Subject: Worm gear speed reducer for our stepper drives

Hello,

We build small rotary tables, feeders and short conveyors. Each needs a right-angle worm gear speed reducer between a stepper motor and the driven shaft. We expect to take 30,000 a year and can pay about 55 US dollars each.

Our controls count exactly 40 motor turns to one output turn. The motor runs at up to 1,400 rpm and gives 1.2 N m at start. The output must start and drive 15 N m both ways, with a 600 N side load at its end face. Most running is at half that torque, and we want 8,000 hours of it. Backlash at the output should stay under 0.75 degrees when new. The table must stay put when the motor is off; we have separate brakes for safety.

The motor is a NEMA 23: 57 mm square, 38.1 mm pilot, four M5 screws on a 47.14 mm square. Its 8 mm shaft stands out 25 mm and has a 3 x 3 key. The driven shaft is 14 mm with a 5 mm key, goes in from either side, and needs 63 mm of hub length.

Our frames suit worm box size 030. The output axis is 40 mm above the base, and the motor axis 30 mm above that. Each output side has a 55 mm spigot flush with the hub and four M6 threads on a 65 mm circle, at top, bottom and sides, on a face 29 mm from the middle. M6 bolts also hold the box at 54 x 44 mm on the base and on the top, which is 97 mm up, and at 71 x 44 mm, centred at half the height, on the end away from the motor, 40 mm from the output axis.

Without the motor, please stay within 110 mm along the motor axis and 1.5 kg. The machines stand indoors at 5 to 40 °C, in dust. The box may be mounted any way up, must not leak, and gets no routine service.

Regards,
Purchasing and machine design

---

**What the loads come to**

- Output speed is 1,400 / 40 = 35 rpm, so 15 N m is 55 W.
- With a 44 mm wheel, the tooth force along the worm is 2 x 15 / 0.044 = 680 N, in either direction.
- The side load acts 31.5 mm from the middle, outside the bearings.
- The program's load cases are set higher, at 18 N m and 750 N. The sums here use the 15 N m and 600 N asked for.

**Design decisions**

1. **One thread, 40 teeth, module 1.1.** The centre distance is 30, so a 44 wheel leaves a 16 worm. The lead angle is atan(1.1 / 16) = 3.9°. The load cannot turn the worm while friction exceeds tan 3.9° x cos 20° = 0.065, and at rest I expect about 0.10. Module 1.2 would give a 48 wheel and a 12 worm, and would need 0.094, which leaves almost no margin. Two threads and 80 teeth would keep the angle but halve the tooth thickness.

2. **No cover on the housing.** A box with a bolted side cover is easy to fill, but adds a casting, a sealed joint and a set of screws to every unit. The price argues against that. Instead, the wheel goes in through its own 47 bearing bore. It is 46.6 outside, which leaves 0.2 a side. Module 1.15 would already be 46 at the pitch circle and over 48 at the tips, so 1.1 suits this choice too.

3. **The motor shaft goes inside the worm.** A coupling would put the whole 25 mm motor shaft beyond the worm's end. With that end where it is now, 52 from the output axis, the box would be 40 + 52 + 25 = 117 long, over the limit. A blind 8 H7 bore with a keyway brings it to 95.5.

4. **A worm that screws in from the motor end.** Its tail must pass the wheel's throat, which leaves room for 14. The shank is therefore 13.3. That gives the tail bearing a shoulder only 0.65 wide, so a hardened 12 x 18 x 1.2 washer widens it.

5. **Two ball bearings set against each other, with one shim.** Thrust toward the motor goes through the worm's collar, the 20 x 37 x 9 bearing and a shim to the flange spigot, then to four M4 screws at 170 N each. Thrust the other way goes through the washer and the 12 x 32 x 10 bearing to a circlip.
   - The shim is picked for 0.05 end play at most. With 0.3 left loose, backlash would be (0.12 + 0.3) / 22 rad = 1.1°.
   - At half torque the input bearing carries about 0.6 kN. With a rating of 6.4 kN it lasts (6.4 / 0.6)³ million turns, or 14,000 h. The slimmer 20 x 32 x 7, rated 4.0 kN, would reach only about 6,000 h even at 0.5 kN.

6. **Thin output bearings, 25 x 47 x 8.** The side load puts 600 x 49 / 35 = 840 N on the nearer one. With the tooth forces it stays under 1.4 kN, against a static rating of about 4.7 kN. A 12 wide bearing does not fit: even hard against the hub's collar, bearing, shim, circlip and seal would end at 32.3, outside the 31.5 face.

7. **Bronze only where it rubs.** The rim is CuSn12 and the hub ductile iron, which saves bronze. The rim sits 0.03 tight on a ground seat, between a collar and a circlip, with a 5 x 5 x 14 key. Without help from the fit, the key bears 1,000 N on 9 x 2 mm, or 56 MPa. Casting the rim onto the hub would save key and circlip, but ties two simple turned parts to a foundry step.

8. **A nitrided worm.** 31CrMoV9 is nitrided without a quench, so the thread keeps its shape and only needs polishing. Case-hardening would call for thread grinding as well.

9. **Aluminium castings with fins.** The castings are at least a third of the 1.2 kg. Iron is 2.6 times as dense and would take the same shape past 1.8 kg. At an estimated 56% efficiency the box turns 43 W into heat. Over roughly 0.075 m² of finned surface, I estimate a rise of just under 50 K.

10. **Sealed, with no breather.** A breather would leak in some mounting positions. The cost is pressure inside, estimated at 0.3 bar when warm. Lip seals close the shaft exits; an O-ring, a pressed cap and a plug washer close the rest. The plug's head stays 1.5 below the top pads.

**How each piece is made at 30,000 a year**

- **Housing, A380:** die-cast with four slides, painted, then machined, so mating faces are bare metal. It needs draft of 1 to 1.5° on most faces and 0.5 of stock on the flat machined ones. Sand casting would struggle with 1.5 mm fins and leave more to machine.
- **Motor flange, A380:** die-cast, painted, turned on both sides, drilled and tapped, then printed with the hot-surface sign.
- **Worm shaft:** turned with its thread from hardened and tempered bar, keyway slotted, nitrided, journals and bore ground, flanks polished.
- **Output hub:** turned from continuously cast bar, reamed, broached, key seat milled. Journals and rim seat are ground in one holding so that they run true to each other.
- **Wheel rim:** turned from spun-cast tube, broached, teeth hobbed, tumbled. The hob is shaped like the worm, but with its thread at full thickness, as the backlash is taken off the worm. Its crest is round and 0.3 higher, for clearance, and the whole thread is 0.2 larger in diameter, which eases the ends of the wheel's teeth by 0.01 to let the oil in.
- **Bought:** bearings, seals, cap, O-ring, circlips, shims, washers, key, screws and plug, all to catalogue sizes.

**Building it up**

1. Lay the key in the hub, press on the rim, fit its circlip, and press on both output bearings.
2. Fit one housing circlip and shim, slide the wheel set in from the other side, then fit the second shim and circlip. The shims centre the wheel under the worm.
3. Press the input bearing on the worm and screw the worm into mesh.
4. Rest the worm's input end on an anvil, so that no pressing force reaches the teeth. Add the tail washer, bearing, circlip and cap.
5. Pick the input shim. Fit the flange with its seal and O-ring, and tighten four M4 x 12 screws with threadlocker.
6. Press in the output seals over a fitting cone, because the hub's end chamfers are small.
7. Leak-test, fill with 0.035 l of synthetic VG 320 oil, fit the plug and run in. Pack the box with its instructions.

**Check against the brief**

- **40:1, motor, shaft and frame interfaces:** met. One thread drives 40 teeth. The flange has a 38.15 pilot and M5 at 47.14, the worm an 8 bore 25 deep, the hub a 14 bore 63 long, both with keyways. Axes at 40 and 70, 55 spigots, M6 on 65 at 29, and slots at 54 x 44 and 71 x 44 are as asked. The 57 mm motor and flange stand 1.5 above the top pads, so a plate bolted there must stop short of them.
- **Starting 15 N m on 1.2 N m:** to be tested, above all at 5 °C. By calculation it takes 15 / 40 / 0.39 = 0.96 N m at friction 0.10, and about 1.1 at 0.12 with seal drag. At 18 N m there would be no reserve. Running takes 15 / 40 / 0.56 = 0.67 N m, which the motor must still give at 1,400 rpm; the buyer has yet to supply its torque at that speed.
- **600 N side load:** met by calculation. The bearing sum is above, and the hub bends under 600 x 14 = 8,400 N mm on more than 1,000 mm³, so under 10 MPa. Even tripled by the undercut's notch, that is far below ductile iron's fatigue limit of roughly 190 MPa.
- **8,000 h at half torque:** to be tested; the input bearing calculates at 14,000 h. Constant full torque thrusting toward the motor would shorten that severely. Above about a tenth of the hours it falls below 8,000 h, so the buyer must state the share. Strength and wear of the bronze teeth have still to be calculated, at 15 N m too.
- **Backlash under 0.75°:** met by calculation at 20 °C, (0.12 + 0.05) / 22 rad = 0.44°. A centre distance 0.05 too large adds 2 x 0.05 x tan 20° / 22 rad, or 0.1°. At 90 °C the aluminium outgrows the worm by 67 x 0.00001 x 70 = 0.047, or 0.12°, and the wider centres add 0.03°. Together that is about 0.7°, so warm it isn't shown until the worm's thread thickness has a tolerance and the sum includes it.
- **Holding with the motor off:** to be tested. At rest it should hold, with an expected friction of 0.10 against the 0.065 needed. Vibration can make it creep, and friction in motion is only about 0.045, so it is no brake. A table that shakes, or loses power while moving, needs its separate brake on, which the buyer has to confirm.
- **110 mm and 1.5 kg:** met, 95.5 mm and 1.2 kg.
- **40 °C room:** to be tested; I expect just under 90 °C at steady full load. Metal that hot burns at a touch, so the hot-surface sign, ISO 7010 W017, is printed 8 high on the two 9.5 wide edges of the motor flange that face the output sides. The instructions packed with each box call for a guard on the machine wherever hands can reach. That guard costs the machine extra and slows the air, so the heat test must be passed with one in place. Protection against touch is missed until then: the guard's shape, openings and fixing have to be worked out for each machine's frame, and the model shows neither a guard nor the printed sign.
- **No leaks, dust, any position, no service:** to be tested, warm and in every position.
- **55 dollars:** missed, as no costing yet shows that the box keeps to it. Milling the teeth would take an estimated 47 minutes a wheel, or 23,500 machine hours a year, and I put one such wheel at about 120 dollars, so the teeth are hobbed. At 690 hob turns a minute and 0.1 of infeed per wheel turn, the 2.4 depth takes 24 x 40 / 690 = 1.4 minutes. With loading I allow 2 minutes, or 1,000 hours a year. The hob, the castings, the turned and bought parts and the assembly have still to be priced. Die casting, the missing cover, the small amount of bronze and catalogue parts serve the price.

design.py (build123d, millimetres) builds the pieces and their assembly, and ends with product, the parts list, where each made piece names the folder of its shop programs. Its other words: bodies: what moves as one, the first standing still; joins: how the copies of a body hold; joints: a tree, each at 0 in the pose drawn; flexible: thin and springy; couples: gears, screws, belts and cables; order: each copy with the way it comes from, and how far; show: about six seconds of the product at work; yearly: how many are made in a year; spec: the ratings, loads, sizes and flows of such a product; lead: screwed in along its way; fills: oil, gas, sand, potting or vacuum in a vessel, not drawn.

FILE: design.py
"""Worm gear speed reducer, size 030, 40:1, for a NEMA 23 motor."""
from functools import cache
from math import asin, cos, degrees, hypot, pi, radians, sin, sqrt, tan

from build123d import *


# Gear set: one right-hand start, lead angle 3.9 degrees; the throated wheel passes through its bearing bore
CENTRES, TEETH, MODULE, PRESSURE_ANGLE = 30, 40, 1.1, 20
LEAD, WHEEL_PITCH_D = pi * MODULE, TEETH * MODULE
WORM_PITCH_D = 2 * CENTRES - WHEEL_PITCH_D
WORM_D, WORM_ROOT_D, WORM_LENGTH = WORM_PITCH_D + 2 * MODULE, 13.4, 24
WHEEL_D, WHEEL_FACE, THROAT_R = 46.6, 12, 7
BACKLASH, CROWN = 0.12, 0.01  # taken off the worm's thread; eased off the ends of the wheel's teeth, to let the oil in

# Bought parts: bore, outside, width
OUT_BEARING, IN_BEARING, TAIL_BEARING = (25, 47, 8), (20, 37, 9), (12, 32, 10)  # 16005, 61904 and 6201
OUT_SEAL, IN_SEAL, CAP = (25, 47, 7), (20, 30, 7), (0, 32, 7)
IN_SHIM = (30, 36.8, 0.5)  # one of 0.1 to 1, picked to leave the worm 0.05 of end play at most between its two bearings
OUT_SHIM = (41, 46.8, 0.5)  # one of 0.1 to 1 on each side, picked to centre the wheel with 0.05 of end play at most
TAIL_WASHER = (12.05, 18, 1.2)  # DIN 988 S: it widens the worm's tail shoulder, which has to pass the wheel's throat
SEAL_TIGHT, LIP_TIGHT = 0.2, 0.4  # the rubber's interference in its seat and on its shaft
LEAD_IN, LEAD_IN_ANGLE = 1.2, 30  # the mouth of each bore that takes a seal, cap or O-ring
# DIN 472 and DIN 471 circlips: groove diameter, free edge, thickness; each groove is CLIP_PLAY wider
OUT_CLIP, TAIL_CLIP, RIM_CLIP, CLIP_PLAY = (49.5, 41, 1.75), (33.7, 27.5, 1.2), (28.6, 34.5, 1.5), 0.1
TIGHT, UNDERCUT, UNDERCUT_DEPTH = 0.01, 1, 0.3  # k5 journals, with a round run-out at each shoulder

# Housing: worm box 030, origin in the middle of the base
LENGTH, WIDTH, HEIGHT, OUT_Z = 80, 56, 97, 40
WORM_Z = OUT_Z + CENTRES
DRAFT, CORE_DRAFT, STOCK, CHAMFER, BLEND, EDGE = 1.5, 1, 0.5, 0.5, 1.2, 0.8
PAD, PAD_RISE, PAD_THICK, PAD_CORNER = 18.5, 1.5, 5, 2.3
SLOT, SLOT_INSET, SLOT_Y = 6.5, 13, 22  # feet 54 x 44, ends 71 x 44
RAIL_X, RAIL_Y, RAIL_Z = LENGTH / 2 - PAD_RISE, 27.5, HEIGHT - PAD_RISE
PAD_Y, SEAT_Y = 16.5, 15.5  # inner edge of the pads, and of the bolts' seats behind them, which take an ISO 7089 M6 washer
FLOOR_Y, WEB_Y = 13.5, 11.5  # side pocket's bevelled floor, and the web over the worm
CORED_Y = 11.5  # the back of the floor
SPIGOT_D, SPIGOT_Y, LUG_Y = 55, 31.5, 29
LUG_CIRCLE, LUG_REACH, LUG_TIP, LUG_ROOT = 65, 36.8, 9.8, 15
LUG_THREAD, LUG_PITCH, LUG_SINK = 6, 1, 7
LUG_THREAD_DEPTH, LUG_DRILL_DEPTH = 9.5, 11
BARREL_D, IN_BARREL_D, IN_BARREL_X, TAIL_BARREL_D, TAIL_BARREL_X = 33, 43, -21.5, 38, 17
BOSS, BOSS_REACH, BOSS_X = 8, 26, 25.5  # width, crest from the worm's axis, inner end
FIN, FIN_PITCH, RIB_X, RECESS, END_WALL, TOP_POCKET_Y = 1.5, 6.6, 29, 1.7, 1.8, 14
TOP_FINS = [(0.5 * FIN_PITCH, 10, 12), (1.5 * FIN_PITCH, 4, 2.5)]  # y, inner end, height
SIDE_FIN_Y = 23.5
SIDE_FINS = [(82, -12.5, 12.5, 10), (74, -27, -11, 15), (74, 11, 37, 15), (66, -27, -19, 15), (66, 19, 37, 15),
             (24.5, -37, -28, 13), (24.5, 28, 37, 13)]  # z, from x, to x, y of the root
END_POCKET_X, END_POCKET_Z = 24, (4, 58)  # finned pockets in both ends and the base
FLANGE_X, IN_X, TAIL_X = -41, -26, 21.5  # the flange's seat, and the inner faces of the worm's bearings
IN_SEAT_X, TAIL_SEAT_X = IN_X + 0.5, TAIL_X - 0.5  # the shoulders stand clear; the tail's strips its bearing off the worm
TUNNEL_D, DATUM_D, DATUM_X = 27.8, 27, 17  # the tunnel as cast, and a land that is bored in line with the input seat
TAIL_CLIP_X = TAIL_X + TAIL_BEARING[2]
CAP_X = TAIL_CLIP_X + TAIL_CLIP[2]  # the cap is pressed in against the circlip
PLUG_THREAD, PLUG_PITCH, PLUG_LENGTH, PLUG_HEAD, PLUG_HEAD_H = 10, 1, 8, 14, 3  # DIN 908 M10 x 1
PLUG_Z, PLUG_SEAT_D, WASHER = 91.5, 16, 1

# Motor flange: NEMA 23 mount, 57 square like the motor, so that it stays inside the lug faces
PLATE, PLATE_THICK, PLATE_CORNER, NECK_D, FLANGE_THICK = 57, 9.5, 2, 56, 14.5
PILOT_D, PILOT_DEPTH, MOTOR_HOLES, MOTOR_THREAD, MOTOR_PITCH = 38.15, 3, 47.14, 5, 0.8  # the motor's face
SCREW, SCREW_LENGTH, SCREW_CIRCLE, SCREW_HOLE, SCREW_SEAT = 4, 12, 45, 4.5, 4  # M4, as the bosses are 8 wide
SCREW_PITCH, SCREW_THREAD_DEPTH, SCREW_DRILL_DEPTH, SCREW_SINK = 0.7, 10, 12, 4.4
NOSE_D = IN_BEARING[1] - 0.03  # the spigot holds the input bearing through the shim
NOSE_LENGTH = IN_X - IN_BEARING[2] - IN_SHIM[2] - FLANGE_X
LIP_D, LIP_Z, LIP = 26, 5, 2  # the seal's shoulder
ORING, ORING_ROOT_D, ORING_GROOVE = (34, 1.5), 34.6, 2  # squeezed 20%

# Worm shaft, along x from the wheel's middle
IN_BORE, IN_BORE_DEPTH, IN_KEY, IN_KEY_DEPTH = 8, 25, 3, 1.4  # H7; keyed NEMA 23 shafts of 8 carry the DIN 6885 key 3 x 3
RELIEF_D, RELIEF, IN_DRILL = 11.4, 2, 7.8  # the keyway runs out into the relief
CENTRE_HOLE, CENTRE_DEPTH = 3, 2.6
WORM_START, WORM_END, TAIL_SHOULDER_X = -52, TAIL_CLIP_X + CHAMFER, TAIL_X - TAIL_WASHER[2]
SHANK_D, COLLAR_D, COLLAR = 13.3, 24, 3
LIP_CONE_D, LIP_CONE = 17.7, 3.2  # DIN 3760 lead-in for the seal's lip

# Hollow output: 14 H7 with a DIN 6885 keyway
OUT_BORE, OUT_KEY, OUT_KEY_DEPTH, OUT_CHAMFER, KEY_ANGLE = 14, 5, 2.3, 0.8, 138
SHOULDER_D, SHOULDER_Y, HUB_COLLAR_D, HUB_COLLAR = 29.9, 13.5, 34, 2.5
# The rim is keyed to a ground seat, between a collar and a circlip, instead of being cast on
RIM_BORE, RIM_TIGHT, RIM_WIDTH = 30, 0.03, 17
RIM_KEY, RIM_KEY_LENGTH, RIM_KEY_SEAT, RIM_KEY_DEPTH = 5, 14, 3, 2.3  # DIN 6885 A, opposite the output's keyway
CLIP_Y = SHOULDER_Y + OUT_BEARING[2] + OUT_SHIM[2]
SEAL_Y = CLIP_Y + OUT_CLIP[2] + OUT_SEAL[2]  # the seals are pressed in against the circlips

LOW = (Align.CENTER, Align.CENTER, Align.MIN)
WORM_AXIS = Location((0, 0, WORM_Z), (0, 90, 0))
SIDES = [Location((0, 0, OUT_Z), (90, 0, 0)), Location((0, 0, OUT_Z), (-90, 0, 0))]


def turned(outline, radius=0, rounded=()):
    """A solid of revolution about z from (diameter, z) corners; those numbered in rounded get the radius."""
    corners = [(d / 2, z) for d, z in outline]
    with BuildPart() as body:
        with BuildSketch(Plane.XZ) as section:
            Polygon(*corners, align=None)
            if rounded:
                fillet([section.vertices().sort_by_distance(corners[k])[0] for k in rounded], radius)
        revolve(axis=Axis.Z)
    return body.part


def drafted(d, start, end, draft=CORE_DRAFT):
    """Outline of a round of diameter d at start, which narrows toward end."""
    return [(d, start), (d - 2 * abs(end - start) * tan(radians(draft)), end)]


def cone(d, start, end, draft=CORE_DRAFT):
    return turned([(0, start), *drafted(d, start, end, draft), (0, end)])


def mouth(d, z, way):
    """Outline of a bore's lead-in, from its face at z inward along way."""
    return [(d + 2 * LEAD_IN * tan(radians(LEAD_IN_ANGLE)), z), (d, z + way * LEAD_IN)]


def pocket(length, width, depth, corner=1.2, edge=0.6):
    """Die steel that forms a pocket, from its mouth at z = 0 down."""
    with BuildPart() as steel:
        with BuildSketch(Plane.XY.rotated((180, 0, 0))):
            RectangleRounded(length, width, corner)
        extrude(amount=depth, taper=DRAFT)
        fillet(steel.edges().group_by(Axis.Z)[0], edge)
    return steel.part


def rib(length, width, height, end=1.5, edge=0.5):
    """A drafted fin or boss with rounded ends and edges, from its crest at z = 0 down."""
    spread = 2 * height * tan(radians(DRAFT))
    with BuildPart() as body:
        with BuildSketch(Plane.XY.offset(-height)):
            Rectangle(length + spread, width + spread)
        extrude(amount=height, taper=DRAFT)
        fillet(body.edges().group_by(Axis.Z)[-1].filter_by(Axis.Y), end)
        fillet([e for e in body.edges() if e.center().Z > 0.01 - height and abs(e.center().Y) > width / 4], edge)
    return body.part


def front(x, y, z):
    """A place on the front side, with z pointing out of it."""
    return Location((x, -y, z), (90, 0, 0))


@cache
def side_pocket():
    """The large pocket of the front side; over the worm it reaches in to the web."""
    top = HEIGHT - PAD_THICK - 0.6
    with BuildPart() as steel:
        with BuildSketch(Plane.XZ.shift_origin((0, 0, HEIGHT / 2)).offset(WIDTH / 2)):
            RectangleRounded(LENGTH - 2 * PAD_THICK, HEIGHT - 2 * PAD_THICK, 1.6)
        extrude(amount=SEAT_Y - WIDTH / 2, taper=DRAFT)
        seats, bevel = steel.faces().sort_by(Axis.Y)[-1], SEAT_Y - FLOOR_Y
        with BuildSketch(Plane.XZ.shift_origin((0, 0, HEIGHT / 2)).offset(FLOOR_Y)) as floor:
            RectangleRounded(seats.bounding_box().size.X - 2 * bevel, seats.bounding_box().size.Z - 2 * bevel, 1)
        loft([seats, floor.sketch], ruled=True)
        with Locations(front((IN_BARREL_X + TAIL_BARREL_X) / 2, FLOOR_Y + 2, (WORM_Z - 2 + top) / 2)):
            add(pocket(TAIL_BARREL_X - IN_BARREL_X + 5, top - WORM_Z + 2, FLOOR_Y + 2 - WEB_Y, 1.6, 1.2))
    return steel.part


def lugged_ring():
    """The output ring and its four lugs, blended into the pocket's floor and the worm's barrel."""
    depth = LUG_Y + STOCK - WEB_Y
    spread = depth * tan(radians(DRAFT))
    with BuildPart(mode=Mode.PRIVATE) as ring:
        with BuildSketch(Plane.XZ.shift_origin((0, 0, OUT_Z)).offset(WEB_Y)) as outline:
            Circle(SPIGOT_D / 2 + STOCK + spread)
            with PolarLocations(0, 4):
                root, tip = (SPIGOT_D / 2 - 1, LUG_ROOT / 2 + spread), (LUG_REACH + spread, LUG_TIP / 2 + spread)
                Polygon((root[0], -root[1]), (tip[0], -tip[1]), tip, root, align=None)
            corners = outline.vertices().sort_by_distance((0, 0, 0))
            fillet(corners[-8:], 2.2)
            fillet(corners[:8], 1)
        extrude(amount=depth, taper=DRAFT)
    with BuildPart() as side:
        with BuildSketch(Plane.YZ.shift_origin((0, 0, WORM_Z))) as section:
            Circle(BARREL_D / 2)
            Rectangle(2 * FLOOR_Y, WORM_Z - PAD_RISE - 0.05, align=(Align.CENTER, Align.MAX))
            fillet([v for v in section.vertices() if -BARREL_D / 2 < v.Y < -1], 6)
        extrude(amount=RAIL_X - 0.05, both=True)
        chamfer(side.edges().filter_by(Axis.Y), 2)
        add(ring.part)
        fillet(side.edges(Select.NEW), BLEND)
    return side.part


def bearing_swell(d, inner):
    """The side wall where it swells round a worm bearing, from the end wall to its rounded inner end."""
    way = 1 if inner > 0 else -1
    with BuildPart() as swell:
        with BuildSketch(Plane.YZ.shift_origin((0, 0, WORM_Z))) as section:
            Circle(d / 2)
            Rectangle(2 * SEAT_Y, HEIGHT - PAD_THICK - WORM_Z, align=(Align.CENTER, Align.MIN))
            Rectangle(2 * FLOOR_Y, HEIGHT - PAD_THICK - WORM_Z, align=(Align.CENTER, Align.MAX))
            fillet([v for v in section.vertices() if abs(v.Y) < d / 2 and abs(v.X) < d / 2 - 1], 6)
        extrude(amount=way * (RAIL_X - 1))
        end = Plane((inner, -BARREL_D / 2, WORM_Z), z_dir=(way, tan(radians(2 * DRAFT)), 0))
        split(bisect_by=end)
        rim = swell.faces().filter_by(end)[0].edges()
        fillet([e for e in rim if e.center().Y < -WEB_Y], 1.5)
    return swell.part


def outer_pockets():
    """The pockets that the four slides form in the front half."""
    # Top: a recess between the pads, the finned field, and a pocket at each end
    field, wall_y, top = 2 * RIB_X - FIN, 2.5 * FIN_PITCH, Pos(Z=RAIL_Z)
    steel = [top * Pos(Y=(FIN / 2 - RAIL_Y - wall_y) / 2) * pocket(2 * (LENGTH / 2 - PAD - PAD_RISE) - 1, RAIL_Y - wall_y - 2 * FIN, RECESS),
             top * pocket(field, 2 * wall_y - FIN, RECESS), top * pocket(field - 0.4, 3 * FIN_PITCH - FIN - 0.4, 14)]
    inner, outer = RIB_X + FIN / 2, RAIL_X - END_WALL
    steel += [top * Pos(way * (inner + outer) / 2) * pocket(outer - inner, 2 * TOP_POCKET_Y, 14) for way in (-1, 1)]
    # Ends and base, with fins between the pockets
    pitch, (low, high) = (2 * CORED_Y + FIN) / 3, END_POCKET_Z
    for y in (0, -pitch):
        steel += [Location((way * RAIL_X, y, (low + high) / 2), (0, way * 90, 0)) * pocket(high - low, pitch - FIN, RAIL_X - END_POCKET_X, 1.6, 1)
                  for way in (-1, 1)]
        steel += [Location((0, y, PAD_RISE), (180, 0, 0)) * pocket(2 * END_POCKET_X - 4, pitch - FIN, 20, 1.6, 1)]
    return steel


def bolt_slots():
    """Open slots in the pads of top, base and tail end, and in the foot of the input end."""
    with BuildPart() as slot:
        with BuildSketch():
            Circle(SLOT / 2)
            Trapezoid(SLOT + 2 * SLOT * tan(radians(DRAFT)), SLOT, 90 - DRAFT, align=(Align.CENTER, Align.MAX))
        extrude(amount=-PAD_THICK - 2 * STOCK)
    faces = [(0, HEIGHT, LENGTH, (-1, 1)), (180, HEIGHT, LENGTH, (-1, 1)), (90, LENGTH, HEIGHT, (-1, 1)), (270, LENGTH, HEIGHT, (-1,))]
    return [Location((0, -SLOT_Y, HEIGHT / 2), (0, turn, 0)) * Pos(way * (across / 2 - SLOT_INSET), 0, over / 2 + STOCK) * slot.part
            for turn, over, across, ways in faces for way in ways]


def barrels():
    """The drum round the wheel, the barrels round the worm, and the bosses on them."""
    start, end = FLANGE_X - STOCK, LENGTH / 2 + STOCK
    bodies = [SIDES[0] * cone(SPIGOT_D + 1.5, 0, FLOOR_Y), SIDES[0] * cone(SPIGOT_D + 0.8, LUG_Y, SPIGOT_Y + STOCK),
              WORM_AXIS * cone(BARREL_D, -RIB_X, RIB_X, 0), cone(PLUG_HEAD + 0.5, WORM_Z + 12, PLUG_Z + STOCK, DRAFT)]
    for d, inner, outer, way in ((IN_BARREL_D, IN_BARREL_X, start, -1), (TAIL_BARREL_D, TAIL_BARREL_X, end, 1)):
        bodies += [WORM_AXIS * turned([(0, inner + way), (d - 12, inner + way), *drafted(d - 0.2, inner + 2 * way, outer), (0, outer)])]
    # Four bosses for the flange screws
    boss = Pos((start - BOSS_X) / 2, 0, BOSS_REACH) * rib(-BOSS_X - start, BOSS, 6.5, 1.6, 1.5)
    bodies += [Location((0, 0, WORM_Z), (turn, 0, 0)) * boss for turn in (0, 90)]
    bodies += [WORM_AXIS * Pos(SCREW_CIRCLE / 2) * cone(BOSS + 1.2, -BOSS_X, start)]
    # Three bosses round the tail bore
    boss = Pos(end) * rib(2 * (end - BOSS_X), BOSS, 10, 3.8, 3.6).split(Plane.YZ, Keep.BOTTOM)
    radius = BOSS_REACH - BOSS / 2
    return bodies + [Pos(Z=WORM_Z + BOSS_REACH) * boss, front(0, radius * cos(radians(30)) + BOSS / 2, WORM_Z - radius / 2) * boss]


def fins():
    top = [Pos(way * (RIB_X + end) / 2, -y, RAIL_Z) * rib(RIB_X - end, FIN, height) for y, end, height in TOP_FINS for way in (-1, 1)]
    return top + [front((a + b) / 2, SIDE_FIN_Y, z) * rib(b - a, FIN, SIDE_FIN_Y - root) for z, a, b, root in SIDE_FINS]


def side_cores():
    """The cores of the front half: the wheel's bore, and a lead for each lug's thread."""
    lead = cone(4.4, LUG_Y + STOCK, LUG_Y - LUG_THREAD_DEPTH, 2)
    return [SIDES[0] * cone(OUT_BEARING[1] - 0.8, SPIGOT_Y + STOCK, 0), *[SIDES[0] * place * lead for place in PolarLocations(LUG_CIRCLE / 2, 4)]]


def worm_cores():
    """The cores of the worm's bore, from the input end and from the tail."""
    start, end, seat, tail_seat = FLANGE_X - STOCK, LENGTH / 2 + STOCK, IN_SEAT_X - STOCK, TAIL_SEAT_X + STOCK
    inlet = turned([(0, start), *drafted(IN_BEARING[1] - 0.6, start, seat), *drafted(TUNNEL_D, DATUM_X, seat, -CORE_DRAFT)[::-1],
                    *drafted(DATUM_D - 0.6, DATUM_X, tail_seat), (0, tail_seat)])
    tail = cone(TAIL_BEARING[1] - 0.6, end, tail_seat)
    return [WORM_AXIS * inlet, WORM_AXIS * tail]


def filler_core():
    return cone(8, PLUG_Z + STOCK, WORM_Z + 12, 2)


@cache
def casting_half():
    """The front half of the die casting, with stock on every face that is machined."""
    with BuildPart() as half:
        with Locations((0, 0, HEIGHT / 2)):
            Box(2 * RAIL_X, RAIL_Y, HEIGHT - 2 * PAD_RISE, align=(Align.CENTER, Align.MAX, Align.CENTER))
        fillet(half.edges().filter_by(Axis.Y), 0.6)
        with BuildSketch(Plane.XZ.shift_origin((0, 0, HEIGHT / 2)).offset(PAD_Y)):  # corner pads
            ramp, x, z = PAD + PAD_RISE, LENGTH / 2, HEIGHT / 2
            corner = [(PAD_CORNER + STOCK, -STOCK), (PAD - STOCK, -STOCK), (ramp, PAD_RISE), (ramp, ramp)]
            Polygon(*[(x - u, z - v) for u, v in corner + [p[::-1] for p in corner[2::-1]]], align=None)
            mirror(about=Plane.YZ)
            mirror(about=Plane.XZ)
            with Locations((-x, z)):  # the pad behind the flange stays as cast
                Rectangle(PAD, HEIGHT, align=(Align.MAX, Align.CENTER), mode=Mode.SUBTRACT)
        extrude(amount=WIDTH / 2 - PAD_Y)
        add(side_pocket(), mode=Mode.SUBTRACT)
        fillet([e for e in half.edges(Select.NEW) if e.bounding_box().max.Y < 0.01 - RAIL_Y and e.bounding_box().size.Y < 0.01], EDGE)
        add([lugged_ring(), bearing_swell(IN_BARREL_D, IN_BARREL_X), bearing_swell(TAIL_BARREL_D, TAIL_BARREL_X)])
        add(outer_pockets() + bolt_slots(), mode=Mode.SUBTRACT)
        add(barrels())
        add(fins())
        add([*side_cores(), *worm_cores(), filler_core()], mode=Mode.SUBTRACT)
        split(bisect_by=Plane.XZ)
    return half.part


def drill_point(d):
    """Height of the point of a 140 degree drill."""
    return d / 2 * tan(radians(20))


def tapped(d, pitch, thread_depth, drill_depth, sink):
    """A blind tapped hole from z = 0 down, with its countersink."""
    core = d - pitch
    return turned([(0, 0), (sink, 0), (d, (d - sink) / 2), (d, -thread_depth), (core, -thread_depth),
                   (core, -drill_depth), (0, -drill_depth - drill_point(core))])


def clip_groove(d, clip, z):
    """Outline of the groove in a bore d for a circlip that stands on z and bears on the wall above."""
    root, _, thick = clip
    return [(d, z - CLIP_PLAY), (root, z - CLIP_PLAY), (root, z + thick), (d, z + thick)]


def make_housing():
    x, wheel_bore, in_bore, tail_bore = LENGTH / 2, OUT_BEARING[1], IN_BEARING[1], TAIL_BEARING[1]
    lug_face = turned([(SPIGOT_D, LUG_Y), (LENGTH, LUG_Y), (LENGTH, SPIGOT_Y), (SPIGOT_D - 2 * CHAMFER, SPIGOT_Y), (SPIGOT_D, SPIGOT_Y - CHAMFER)])
    wheel_seat = turned([(0, 0), (wheel_bore, 0), *clip_groove(wheel_bore, OUT_CLIP, CLIP_Y), *mouth(wheel_bore, SPIGOT_Y, -1)[::-1], (0, SPIGOT_Y)])
    worm_seats = turned([(0, FLANGE_X), *mouth(in_bore, FLANGE_X, 1), (in_bore, IN_SEAT_X), (DATUM_D, IN_SEAT_X), (DATUM_D, TAIL_SEAT_X),
                         (tail_bore, TAIL_SEAT_X), *clip_groove(tail_bore, TAIL_CLIP, TAIL_CLIP_X), *mouth(tail_bore, x, -1)[::-1], (0, x)])
    oil_port = turned([(0, WORM_Z + 10), (PLUG_THREAD, WORM_Z + 10), (PLUG_THREAD, PLUG_Z), (PLUG_SEAT_D, PLUG_Z), (PLUG_SEAT_D, HEIGHT), (0, HEIGHT)])
    lug_thread = Pos(Z=LUG_Y) * tapped(LUG_THREAD, LUG_PITCH, LUG_THREAD_DEPTH, LUG_DRILL_DEPTH, LUG_SINK)
    screw_thread = Location((0, 0, FLANGE_X), (180, 0, 0)) * tapped(SCREW, SCREW_PITCH, SCREW_THREAD_DEPTH, SCREW_DRILL_DEPTH, SCREW_SINK)
    with BuildPart() as housing:
        add(casting_half())
        with BuildSketch(Plane.XZ):  # pads, flange seat and ring faces
            step = OUT_Z - 10
            Polygon((-x, 0), (x, 0), (x, HEIGHT), (FLANGE_X, HEIGHT), (FLANGE_X, step), (-x, step), align=None)
        extrude(amount=SPIGOT_Y, mode=Mode.INTERSECT)
        add([SIDES[0] * lug_face, SIDES[0] * wheel_seat, WORM_AXIS * worm_seats, oil_port,
             *[SIDES[0] * place * lug_thread for place in PolarLocations(LUG_CIRCLE / 2, 4)],
             *[WORM_AXIS * place * screw_thread for place in PolarLocations(SCREW_CIRCLE / 2, 4)]], mode=Mode.SUBTRACT)
        mirror(about=Plane.XZ)
    return housing.part


def flange_cores():
    """What the die forms in the motor face: the recess, a ring, wells for the screw heads, leads for the threads"""
    face, floor = FLANGE_THICK + STOCK, LIP_Z + LIP
    recess = turned([(0, face), *drafted(PILOT_D - 0.6, face, floor, 2.5), (0, floor)], 1, [2])
    ring = turned([*drafted(PLATE - 5.5, face, SCREW_SEAT, 2.5), *drafted(PILOT_D + 5, face, SCREW_SEAT, -2.5)[::-1]], 1, [1, 2])
    well = turned([(0, face), *drafted(8.7, face, SCREW_SEAT, 2), (0, SCREW_SEAT)], 0.4, [2])
    notch = Pos(-3, 0, face) * pocket(8, 7.5, face - floor - 0.4)
    return [recess, ring, cone(LIP_D - 0.8, floor, LIP_Z - STOCK, 2.5),
            *[place * core for place in PolarLocations(SCREW_CIRCLE / 2, 4) for core in (well, notch)],
            *[place * cone(3.6, face, face - STOCK - PLATE_THICK, 2.5) for place in GridLocations(MOTOR_HOLES, MOTOR_HOLES, 2, 2)]]


@cache
def flange_casting():
    """The flange as cast: z = 0 is its seat on the housing, the motor lies toward +z."""
    face, back = FLANGE_THICK + STOCK, FLANGE_THICK - PLATE_THICK
    with BuildPart() as casting:
        with BuildSketch(Plane.XY.offset(face)):
            RectangleRounded(PLATE, PLATE, PLATE_CORNER)
        extrude(amount=back - face, taper=CORE_DRAFT)
        fillet(casting.edges().group_by(Axis.Z)[0], 0.3)
        add(cone(NECK_D, back, -STOCK, DRAFT))
        add(cone(NOSE_D + 1.2, -STOCK, -NOSE_LENGTH - STOCK, DRAFT))
        add(cone(IN_SEAL[1] - 0.6, -NOSE_LENGTH - STOCK, LIP_Z - STOCK, 2.5), mode=Mode.SUBTRACT)
        add(flange_cores(), mode=Mode.SUBTRACT)
    return casting.part


def make_flange():
    with BuildPart() as flange:
        add(flange_casting())
        groove = -(NOSE_LENGTH + ORING_GROOVE) / 2
        add(turned([(NOSE_D - 2 * CHAMFER, -NOSE_LENGTH), (NOSE_D, CHAMFER - NOSE_LENGTH),
                    (NOSE_D, groove), (ORING_ROOT_D, groove), (ORING_ROOT_D, groove + ORING_GROOVE), (NOSE_D, groove + ORING_GROOVE),
                    (NOSE_D, 0), (NECK_D - 3 * CHAMFER, 0), (NECK_D + CHAMFER, 2 * CHAMFER), (2 * PLATE, 2 * CHAMFER), (2 * PLATE, FLANGE_THICK),
                    (PILOT_D, FLANGE_THICK), (PILOT_D, FLANGE_THICK - PILOT_DEPTH), (LIP_D, FLANGE_THICK - PILOT_DEPTH), (LIP_D, LIP_Z),
                    (IN_SEAL[1], LIP_Z), *mouth(IN_SEAL[1], -NOSE_LENGTH, 1)[::-1]]),
            mode=Mode.INTERSECT)
        with PolarLocations(SCREW_CIRCLE / 2, 4):
            Hole(SCREW_HOLE / 2)
        with GridLocations(MOTOR_HOLES, MOTOR_HOLES, 2, 2):
            Hole(MOTOR_THREAD / 2)
    return flange.part


def undercut(d, z):
    """The grinding wheel's run-out in a journal of diameter d, centred at z."""
    root, half = d - 2 * UNDERCUT_DEPTH, UNDERCUT / 2
    return turned([(root, z - half), (root, z + half), (d + 2, z + half), (d + 2, z - half)], half - 0.01, [0, 1])


def worm_outline(grind=0):
    """The worm shaft's (diameter, z) corners from input to tail, with that much grinding stock on the journals."""
    nose, tail = IN_BEARING[0] + TIGHT + grind, TAIL_BEARING[0] + TIGHT + grind
    half, flank = WORM_LENGTH / 2, (WORM_D - SHANK_D) / 2
    return [(LIP_CONE_D, WORM_START), (nose, WORM_START + LIP_CONE + 1.4 * grind), (nose, IN_X), (COLLAR_D, IN_X),
            (COLLAR_D, IN_X + COLLAR), (SHANK_D, IN_X + 2 * COLLAR), (SHANK_D, -half), (WORM_D, flank - half),
            (WORM_D, half - flank), (SHANK_D, half), (SHANK_D, TAIL_SHOULDER_X), (tail, TAIL_SHOULDER_X), (tail, WORM_END - CHAMFER - grind / 2),
            (TAIL_BEARING[0] - 2 * CHAMFER, WORM_END)]


def worm_gap(d):
    """Width of the gap between two turns of the worm at diameter d."""
    return LEAD / 2 + BACKLASH + (d - WORM_PITCH_D) * tan(radians(PRESSURE_ANGLE))


WORM_UNDERCUTS = [(IN_BEARING[0], IN_X - UNDERCUT / 2), (TAIL_BEARING[0], TAIL_SHOULDER_X + UNDERCUT / 2)]


def make_worm():
    """The thread is nitrided and polished, so that no quench moves it, instead of case-hardened and ground"""
    with BuildPart(mode=Mode.PRIVATE) as turn:
        with BuildLine() as path:
            Helix(LEAD, LEAD, WORM_PITCH_D / 2)
        with BuildSketch(Plane.XZ):
            Polygon(*[(d / 2, way * worm_gap(d) / 2) for d, way in ((WORM_ROOT_D, -1), (WORM_D + 0.6, -1), (WORM_D + 0.6, 1), (WORM_ROOT_D, 1))], align=None)
        sweep(path=path.line, is_frenet=True)
    with BuildPart() as worm:
        add(turned([(0, WORM_START), *worm_outline(), (CENTRE_HOLE, WORM_END), (0, WORM_END - CENTRE_DEPTH)]))
        for k in range(-4, 4):
            add(Pos(Z=k * LEAD) * turn.part, mode=Mode.SUBTRACT)
        add([undercut(d, z) for d, z in WORM_UNDERCUTS], mode=Mode.SUBTRACT)
        # The motor shaft's bore, with its keyway and run-out
        floor = WORM_START + IN_BORE_DEPTH
        relief = floor - RELIEF
        add(turned([(0, WORM_START), (IN_BORE + 2 * CHAMFER, WORM_START), (IN_BORE, WORM_START + CHAMFER), (IN_BORE, relief), (RELIEF_D, relief),
                    (RELIEF_D, floor), (IN_DRILL, floor), (IN_DRILL, floor + 0.5), (0, floor + 0.5 + drill_point(IN_DRILL))]), mode=Mode.SUBTRACT)
        with Locations((0, 0, WORM_START)):
            Box(IN_BORE / 2 + IN_KEY_DEPTH, IN_KEY, relief - WORM_START, align=(Align.MIN, Align.CENTER, Align.MIN), mode=Mode.SUBTRACT)
    return worm.part


def tooth_gap(z):
    """Points across one gap of the wheel, z off its middle plane: what the worm's thread, with a round crest added, sweeps out."""
    pitch, tip, angle = WORM_PITCH_D / 2, WORM_D / 2, radians(PRESSURE_ANGLE)
    start, nose = hypot(CENTRES - WHEEL_D / 2 - 0.5, z), (LEAD / 4 - MODULE * tan(angle)) / cos(angle)
    # The thread's axial section: radius, half thickness, and the angle of its normal
    flank = [(r, LEAD / 4 - (r - pitch) * tan(angle), angle) for r in (start + (tip - start) * k / 4 for k in range(5))]
    crest = [(tip + nose * (sin(a) - sin(angle)), nose * cos(a), a) for a in map(radians, (PRESSURE_ANGLE, 27, 40, 70))]

    def point(r, half, normal, way):
        """A point of the thread touches the wheel when its normal passes through the pitch point."""
        reach = sqrt(r ** 2 - z ** 2)
        along = way * (half + CROWN * (2 * z / WHEEL_FACE) ** 2) + LEAD * asin(z / r) / (2 * pi)
        touch = (reach - pitch) / (way * tan(normal) * reach / r + LEAD * z / (2 * pi * r ** 2))
        return Vector(CENTRES - reach, touch, z).rotate(Axis.Z, degrees(2 * (along - touch) / WHEEL_PITCH_D))

    left, right = [[point(*p, way) for p in flank] for way in (-1, 1)]
    return left, [point(*p, -1) for p in crest] + [point(*p, 1) for p in crest[::-1]], right[::-1]


def make_rim():
    """The bronze worm wheel, throated. A five-axis mill cuts the flanks that a hob like the worm would"""
    sections = []
    for k in range(-5, 6):
        curves = tooth_gap((WHEEL_FACE / 2 + 0.4) * sin(k * pi / 12) / sin(5 * pi / 12))
        sections.append(Face(Wire([*[Edge.make_spline(c) for c in curves], Edge.make_line(curves[2][-1], curves[0][0])])))
    gap = loft(sections)
    side = [(RIM_BORE, RIM_WIDTH / 2 - CHAMFER), (RIM_BORE + 2 * CHAMFER, RIM_WIDTH / 2),
            (WHEEL_D - RIM_WIDTH + WHEEL_FACE, RIM_WIDTH / 2), (WHEEL_D, WHEEL_FACE / 2)]
    with BuildPart() as rim:
        add(turned(side + [(d, -z) for d, z in side[::-1]]))
        Torus(CENTRES, THROAT_R, mode=Mode.SUBTRACT)
        Box(RIM_BORE / 2 + RIM_KEY_DEPTH, RIM_KEY, RIM_WIDTH, align=(Align.MIN, Align.CENTER, Align.CENTER), mode=Mode.SUBTRACT)
        with PolarLocations(0, TEETH, 180 / TEETH):
            add(gap, mode=Mode.SUBTRACT)
    return rim.part


def hub_outline(grind=0):
    """The hub's (diameter, z) corners from end to end, with that much grinding stock on the journals and the rim's seat."""
    journal, seat, half = OUT_BEARING[0] + TIGHT + grind, RIM_BORE + RIM_TIGHT + grind, RIM_WIDTH / 2
    end = [(OUT_BEARING[0] - 1, SPIGOT_Y), (journal, SPIGOT_Y - 0.8 * (1 + grind)), (journal, SHOULDER_Y), (SHOULDER_D, SHOULDER_Y)]
    middle = [(SHOULDER_D, half), (seat, half - 0.3 - 2.5 * grind), (seat, -half), (HUB_COLLAR_D, -half),
              (HUB_COLLAR_D, -half - HUB_COLLAR), (SHOULDER_D, -half - HUB_COLLAR)]
    return end + middle + [(d, -z) for d, z in end[::-1]]


RIM_UNDERCUT = (RIM_BORE, (UNDERCUT - RIM_WIDTH) / 2)


def make_key():
    """The rim's key, where it lies in the hub."""
    with BuildPart() as key:
        with BuildSketch(Plane.ZY.offset(RIM_BORE / 2 - RIM_KEY_SEAT)):
            SlotOverall(RIM_KEY_LENGTH, RIM_KEY)
        extrude(amount=RIM_KEY)
    return key.part


def make_hub():
    with BuildPart() as hub:
        add(turned([(0, SPIGOT_Y), *hub_outline(), (0, -SPIGOT_Y)]))
        add([undercut(*RIM_UNDERCUT), *[undercut(OUT_BEARING[0], way * (SHOULDER_Y + UNDERCUT / 2)) for way in (-1, 1)]], mode=Mode.SUBTRACT)
        Hole(OUT_BORE / 2)
        chamfer(hub.edges(Select.NEW).filter_by(GeomType.CIRCLE), OUT_CHAMFER)
        Box(OUT_BORE / 2 + OUT_KEY_DEPTH, OUT_KEY, 2 * SPIGOT_Y, align=(Align.MIN, Align.CENTER, Align.CENTER), mode=Mode.SUBTRACT)
        add([make_key(), Pos(Z=RIM_WIDTH / 2) * make_ring(RIM_CLIP[0], HUB_COLLAR_D, RIM_CLIP[2] + CLIP_PLAY)], mode=Mode.SUBTRACT)
    return hub.part


def make_ring(bore, outside, width):
    with BuildPart() as ring:
        Cylinder(outside / 2, width, align=LOW)
        Hole(bore / 2)
    return ring.part


def make_bearing(bore, outside, width):
    """Inner ring with its raceway, and outer ring with the balls and cage as one body"""
    split, circle, ball = bore + 0.32 * (outside - bore), (bore + outside) / 2, (outside - bore) / 4
    race, balls = [Pos(Z=width / 2) * Torus(circle / 2, d / 2) for d in (ball + 0.06, ball)]
    return make_ring(bore, split, width) - race, make_ring(split + 0.6, outside, width) + balls


def make_circlip(groove, edge, thick):
    """An open ring of the mean width, without its taper and eyes"""
    with BuildPart() as clip:
        add(make_ring(min(groove, edge), max(groove, edge), thick))
        Box(groove, groove / 8, thick, align=(Align.MIN, Align.CENTER, Align.MIN), mode=Mode.SUBTRACT)
    return clip.part


def make_seal(bore, outside, width, marks=0):
    """DIN 3760 double-lip shaft seal, face at z = 0, open toward -z. Rubber, steel core and garter spring are one body"""
    bore, outside = bore - LIP_TIGHT, outside + SEAL_TIGHT
    with BuildPart() as seal:
        add(turned([(outside - 0.8, 0), (outside, -0.4), (outside, -width), (outside - 2.6, -width), (outside - 2.6, -1.8),
                    (bore + 3.4, -1.8), (bore + 3.4, 1 - width), (bore + 1, 1 - width), (bore, 1.8 - width), (bore, 2.2 - width),
                    (bore + 1.4, -2.2), (bore, -0.8), (bore, -0.4), (bore + 1, -0.4), (bore + 2, -0.9), (bore + 3.2, 0)]))
        if marks:  # a sunken band with ribbed marks
            with Locations((0, 0, -0.15)):
                add(make_ring(33.6, 41, 1), mode=Mode.SUBTRACT)
            with PolarLocations(18.65, marks, 15), GridLocations(0.95, 0, 4, 1):
                Box(0.55, 2, 1, mode=Mode.SUBTRACT)
    return seal.part


def make_cap():
    """A steel cup in a rubber skin, as one body"""
    d, width = CAP[1] + SEAL_TIGHT, CAP[2]
    return turned([(0, width), (d - 1, width), (d, width - 0.5), (d, 0), (d - 3, 0), (d - 3, width - 2), (0, width - 2)])


def make_oring():
    with BuildPart() as ring:
        Torus((ORING_ROOT_D + ORING[1]) / 2, ORING[1] / 2)
    return ring.part


def make_socket_screw(d, length, head, head_h, key, key_depth):
    with BuildPart() as screw:
        Cylinder(head / 2, head_h, align=LOW)
        fillet(screw.edges().sort_by(Axis.Z)[-1], 0.5)
        add(turned([(0, 0), (d, 0), (d, 0.5 - length), (d - 1, -length), (0, -length)]))
        with BuildSketch(Plane.XY.offset(head_h)):
            RegularPolygon(key / 2, 6, major_radius=False)
        extrude(amount=-key_depth, mode=Mode.SUBTRACT)
        add(turned([(0, head_h), (1.25 * key, head_h), (0, head_h - 0.4 * key)]), mode=Mode.SUBTRACT)
    return screw.part

if __name__ == "__main__":
    out_inner, out_outer = make_bearing(*OUT_BEARING)
    in_inner, in_outer = make_bearing(*IN_BEARING)
    tail_inner, tail_outer = make_bearing(*TAIL_BEARING)
    out_clip, out_seal = make_circlip(*OUT_CLIP), make_seal(*OUT_SEAL, marks=8)
    screw = make_socket_screw(SCREW, SCREW_LENGTH, 7, 4, 3, 2.2)
    flange_seat = Location((FLANGE_X, 0, WORM_Z), (0, -90, 0))
    in_bearing_x, wheel = IN_X - IN_BEARING[2], SIDES[0] * Rot(Z=KEY_ANGLE)
    assembly = Compound(children=[
        Location() * make_housing(),  # Housing-1
        flange_seat * make_flange(),  # Motor flange-1
        WORM_AXIS * Rot(Z=TEETH * KEY_ANGLE) * make_worm(),  # Worm shaft-1
        wheel * make_hub(),  # Output hub-1
        wheel * make_key(),  # Rim key-1
        wheel * Rot(Z=180) * make_rim(),  # Wheel rim-1
        wheel * Pos(Z=RIM_WIDTH / 2) * make_circlip(*RIM_CLIP),  # Rim circlip-1
        *[side * Pos(Z=SHOULDER_Y) * out_inner for side in SIDES],  # Output bearing inner
        *[side * Pos(Z=SHOULDER_Y) * out_outer for side in SIDES],  # Output bearing outer
        *[side * Pos(Z=CLIP_Y - OUT_SHIM[2]) * make_ring(*OUT_SHIM) for side in SIDES],  # Output shim
        *[side * Pos(Z=CLIP_Y) * out_clip for side in SIDES],  # Output circlip
        *[side * Pos(Z=SEAL_Y) * out_seal for side in SIDES],  # Output seal
        WORM_AXIS * Pos(Z=in_bearing_x) * in_inner,  # Input bearing inner-1
        WORM_AXIS * Pos(Z=in_bearing_x) * in_outer,  # Input bearing outer-1
        WORM_AXIS * Pos(Z=in_bearing_x - IN_SHIM[2]) * make_ring(*IN_SHIM),  # Input shim-1
        WORM_AXIS * Pos(Z=TAIL_SHOULDER_X) * make_ring(*TAIL_WASHER),  # Tail washer-1
        WORM_AXIS * Pos(Z=TAIL_X) * tail_inner,  # Tail bearing inner-1
        WORM_AXIS * Pos(Z=TAIL_X) * tail_outer,  # Tail bearing outer-1
        WORM_AXIS * Pos(Z=TAIL_CLIP_X) * make_circlip(*TAIL_CLIP),  # Tail circlip-1
        WORM_AXIS * Pos(Z=CAP_X) * make_cap(),  # End cap-1
        flange_seat * Pos(Z=LIP_Z) * make_seal(*IN_SEAL),  # Input seal-1
        flange_seat * Pos(Z=-NOSE_LENGTH / 2) * make_oring(),  # Flange O-ring-1
        *[flange_seat * Pos(Z=SCREW_SEAT) * place * screw for place in PolarLocations(SCREW_CIRCLE / 2, 4)],  # Flange screw
        Pos(Z=PLUG_Z) * make_ring(PLUG_THREAD + 0.2, PLUG_HEAD - 0.5, WASHER),  # Plug washer-1
        Pos(Z=PLUG_Z + WASHER) * make_socket_screw(PLUG_THREAD, PLUG_LENGTH, PLUG_HEAD, PLUG_HEAD_H, 5, 5),  # Oil plug-1
    ])

# The user's keyed motor gives MOTOR_NM, which starts the rated torque (friction 0.1); running at 1400 rpm takes 0.8 N m (friction 0.045)
RATED_NM, RATED_RADIAL_N, MOTOR_NM, WARM_BAR = 18, 750, 1.2, 0.3
product = {
    "name": "Worm gear speed reducer 030, 40:1, NEMA 23 input",
    "yearly": 30000,
    "pieces": {
        # Both castings are painted before they are machined, so pads, lugs, rings and seats are bright metal
        "Housing": {"folder": "housing", "material": "aluminium A380", "finish": "#1546c8 paint"},
        "Motor flange": {"folder": "motor_flange", "material": "aluminium A380", "finish": "#1546c8 paint"},
        "Worm shaft": {"folder": "worm_shaft", "material": "nitriding steel 31CrMoV9", "finish": "steel"},
        "Output hub": {"folder": "output_hub", "material": "ductile iron", "finish": "cast iron"},
        "Wheel rim": {"folder": "wheel_rim", "material": "bronze CuSn12", "finish": "bronze"},
        "Rim key": {"bought": "parallel key DIN 6885 A 5 x 5 x 14", "material": "steel C45", "finish": "steel"},
        **{f"{name} bearing {ring}": {"bought": bought, "material": "bearing steel 100Cr6", "finish": "steel"}
           for name, bought in (("Output", "ball bearing 16005 25 x 47 x 8"), ("Input", "ball bearing 61904 20 x 37 x 9"), ("Tail", "BEARING 6201"))
           for ring in ("inner", "outer")},
        **{f"{name} circlip": {"bought": bought, "material": "spring steel", "finish": "blackened steel", "flexible": True}
           for name, bought in (("Output", "circlip DIN 472 47 x 1.75"), ("Tail", "circlip DIN 472 32 x 1.2"), ("Rim", "circlip DIN 471 30 x 1.5"))},
        "Input shim": {"bought": "bearing shim 30 x 36.8 x 0.5", "material": "spring steel", "finish": "steel"},
        "Output shim": {"bought": "bearing shim 41 x 46.8 x 0.5", "material": "spring steel", "finish": "steel"},
        "Tail washer": {"bought": "support washer DIN 988 S 12 x 18 x 1.2", "material": "spring steel", "finish": "steel"},
        "Output seal": {"bought": "shaft seal DIN 3760 AS 25 x 47 x 7 NBR", "material": "rubber NBR", "finish": "black rubber"},
        "Input seal": {"bought": "shaft seal DIN 3760 AS 20 x 30 x 7 NBR", "material": "rubber NBR", "finish": "black rubber"},
        "End cap": {"bought": "sealing end cap 32 x 7 NBR", "material": "rubber NBR", "finish": "black rubber"},
        "Flange O-ring": {"bought": f"ORING {ORING[0]}x{ORING[1]}", "material": "rubber NBR"},
        "Flange screw": {"bought": f"ISO4762 M{SCREW}x{SCREW_LENGTH}", "finish": "zinc steel"},
        "Plug washer": {"bought": "sealing washer DIN 7603 A 10 x 13.5 x 1", "material": "aluminium 1050-H14", "finish": "aluminium"},
        "Oil plug": {"bought": "screw plug DIN 908 M10 x 1", "material": "cold-heading steel C10C", "finish": "zinc steel",
                     "threads": [{"male": True, "d": PLUG_THREAD, "pitch": PLUG_PITCH, "from": [0, 0, 0], "to": [0, 0, -PLUG_LENGTH]}]},
    },
    "bodies": {
        "housing": ["Housing-1"],
        "worm": ["Worm shaft-1", "Input bearing inner-1", "Tail washer-1", "Tail bearing inner-1"],
        "wheel": ["Output hub-1", "Rim key-1", "Wheel rim-1", "Rim circlip-1", "Output bearing inner-1", "Output bearing inner-2"],
    },
    "joins": [
        *[[copy, "Output hub-1", "press"] for copy in ("Wheel rim-1", "Output bearing inner-1", "Output bearing inner-2")],
        *[[copy, "Worm shaft-1", "press"] for copy in ("Input bearing inner-1", "Tail bearing inner-1")],
        *[[copy, "Housing-1", "press"] for copy in ("Output seal-1", "Output seal-2", "End cap-1")],
        ["Input seal-1", "Motor flange-1", "press"],
        *[[copy, "Housing-1", "snap"] for copy in ("Output circlip-1", "Output circlip-2", "Tail circlip-1")],
        ["Rim circlip-1", "Output hub-1", "snap"],
    ],
    "joints": [
        {"name": "input", "type": "hinge", "on": "housing", "moves": "worm", "at": [0, 0, WORM_Z], "axis": [1, 0, 0]},
        {"name": "output", "type": "hinge", "on": "housing", "moves": "wheel", "at": [0, 0, OUT_Z], "axis": [0, 1, 0]},
    ],
    "couples": [{"follows": "output", "drive": "input", "ratio": -1 / TEETH, "between": ["Wheel rim-1", "Worm shaft-1"]}],
    "order": [
        {"put": ["Housing-1"]},
        {"put": ["Output circlip-2"], "from": [0, 1, 0], "travel": 15},
        {"put": ["Output shim-2"], "from": [0, -1, 0], "travel": 60},
        {"group": "wheel set", "steps": [
            {"put": ["Output hub-1"]},
            {"put": ["Rim key-1"], "from": [-cos(radians(KEY_ANGLE)), 0, -sin(radians(KEY_ANGLE))], "travel": 10},
            {"put": ["Wheel rim-1"], "from": [0, -1, 0], "travel": 42},
            {"put": ["Rim circlip-1"], "from": [0, -1, 0], "travel": 25},
            {"put": ["Output bearing inner-1", "Output bearing outer-1"], "from": [0, -1, 0], "travel": 20},
            {"put": ["Output bearing inner-2", "Output bearing outer-2"], "from": [0, 1, 0], "travel": 20}]},
        {"put": ["@wheel set"], "from": [0, -1, 0], "travel": 65},
        {"put": ["Output shim-1"], "from": [0, -1, 0], "travel": 15},
        {"put": ["Output circlip-1"], "from": [0, -1, 0], "travel": 15},
        {"group": "worm set", "steps": [
            {"put": ["Worm shaft-1"]},
            {"put": ["Input bearing inner-1", "Input bearing outer-1"], "from": [-1, 0, 0], "travel": 30}]},
        {"put": ["@worm set"], "from": [-1, 0, 0], "travel": 78, "lead": LEAD, "at": [0, 0, WORM_Z]},
        {"put": ["Tail washer-1"], "from": [1, 0, 0], "travel": 22},
        {"put": ["Tail bearing inner-1", "Tail bearing outer-1"], "from": [1, 0, 0], "travel": 20},  # with the worm's input end on the anvil
        {"put": ["Tail circlip-1"], "from": [1, 0, 0], "travel": 12},
        {"put": ["End cap-1"], "from": [1, 0, 0], "travel": 10},
        {"put": ["Input shim-1"], "from": [-1, 0, 0], "travel": 20},
        {"group": "flange set", "steps": [
            {"put": ["Motor flange-1"]},
            {"put": ["Input seal-1"], "from": [1, 0, 0], "travel": 14},
            {"put": ["Flange O-ring-1"], "from": [1, 0, 0], "travel": 6}]},
        {"put": ["@flange set"], "from": [-1, 0, 0], "travel": 20},
        {"put": [f"Flange screw-{k}" for k in range(1, 5)], "from": [-1, 0, 0], "travel": 25},
        # The output seals go on over a fitting cone that sits in the hub's bore
        {"put": ["Output seal-1"], "from": [0, -1, 0], "travel": 10},
        {"put": ["Output seal-2"], "from": [0, 1, 0], "travel": 10},
        # The oil is poured in here, after a leak test
        {"put": ["Plug washer-1"], "from": [0, 0, 1], "travel": 8},
        {"put": ["Oil plug-1"], "from": [0, 0, 1], "travel": 15},
    ],
    "show": [{"move": {"input": 360 * TEETH / 2}, "seconds": 6, "steady": True}],
    "fills": [{"in": "Housing-1", "of": "synthetic gear oil ISO VG 320", "litres": 0.035}],
    "spec": {
        "size": [LENGTH / 2 - FLANGE_X + FLANGE_THICK, 2 * SPIGOT_Y, WORM_Z + PLATE / 2], "grams": 1200,
        "mates": [["Motor flange-1", "NEMA 23 mount"], *[["Housing-1", "worm box 030", [0, way * LUG_Y, OUT_Z], [0, way, 0]] for way in (-1, 1)],
                  ["Output hub-1", f"keyed hub {OUT_BORE}"], ["Worm shaft-1", f"keyed hub {IN_BORE}"]],
        "work": [{"drive": "input", "by": "motor", "out": "output", "travel": 360 / TEETH, "newtons": 1000 * RATED_NM, "rated": 1000 * MOTOR_NM}],
        "loads": [{"joint": "output", "newton_metres": RATED_NM},
                  {"on": "Output hub-1", "newtons": RATED_RADIAL_N, "way": [0, 0, -1], "at": [0, -SPIGOT_Y, OUT_Z]},
                  {"in": "Housing-1", "bar": WARM_BAR}],
    },
}
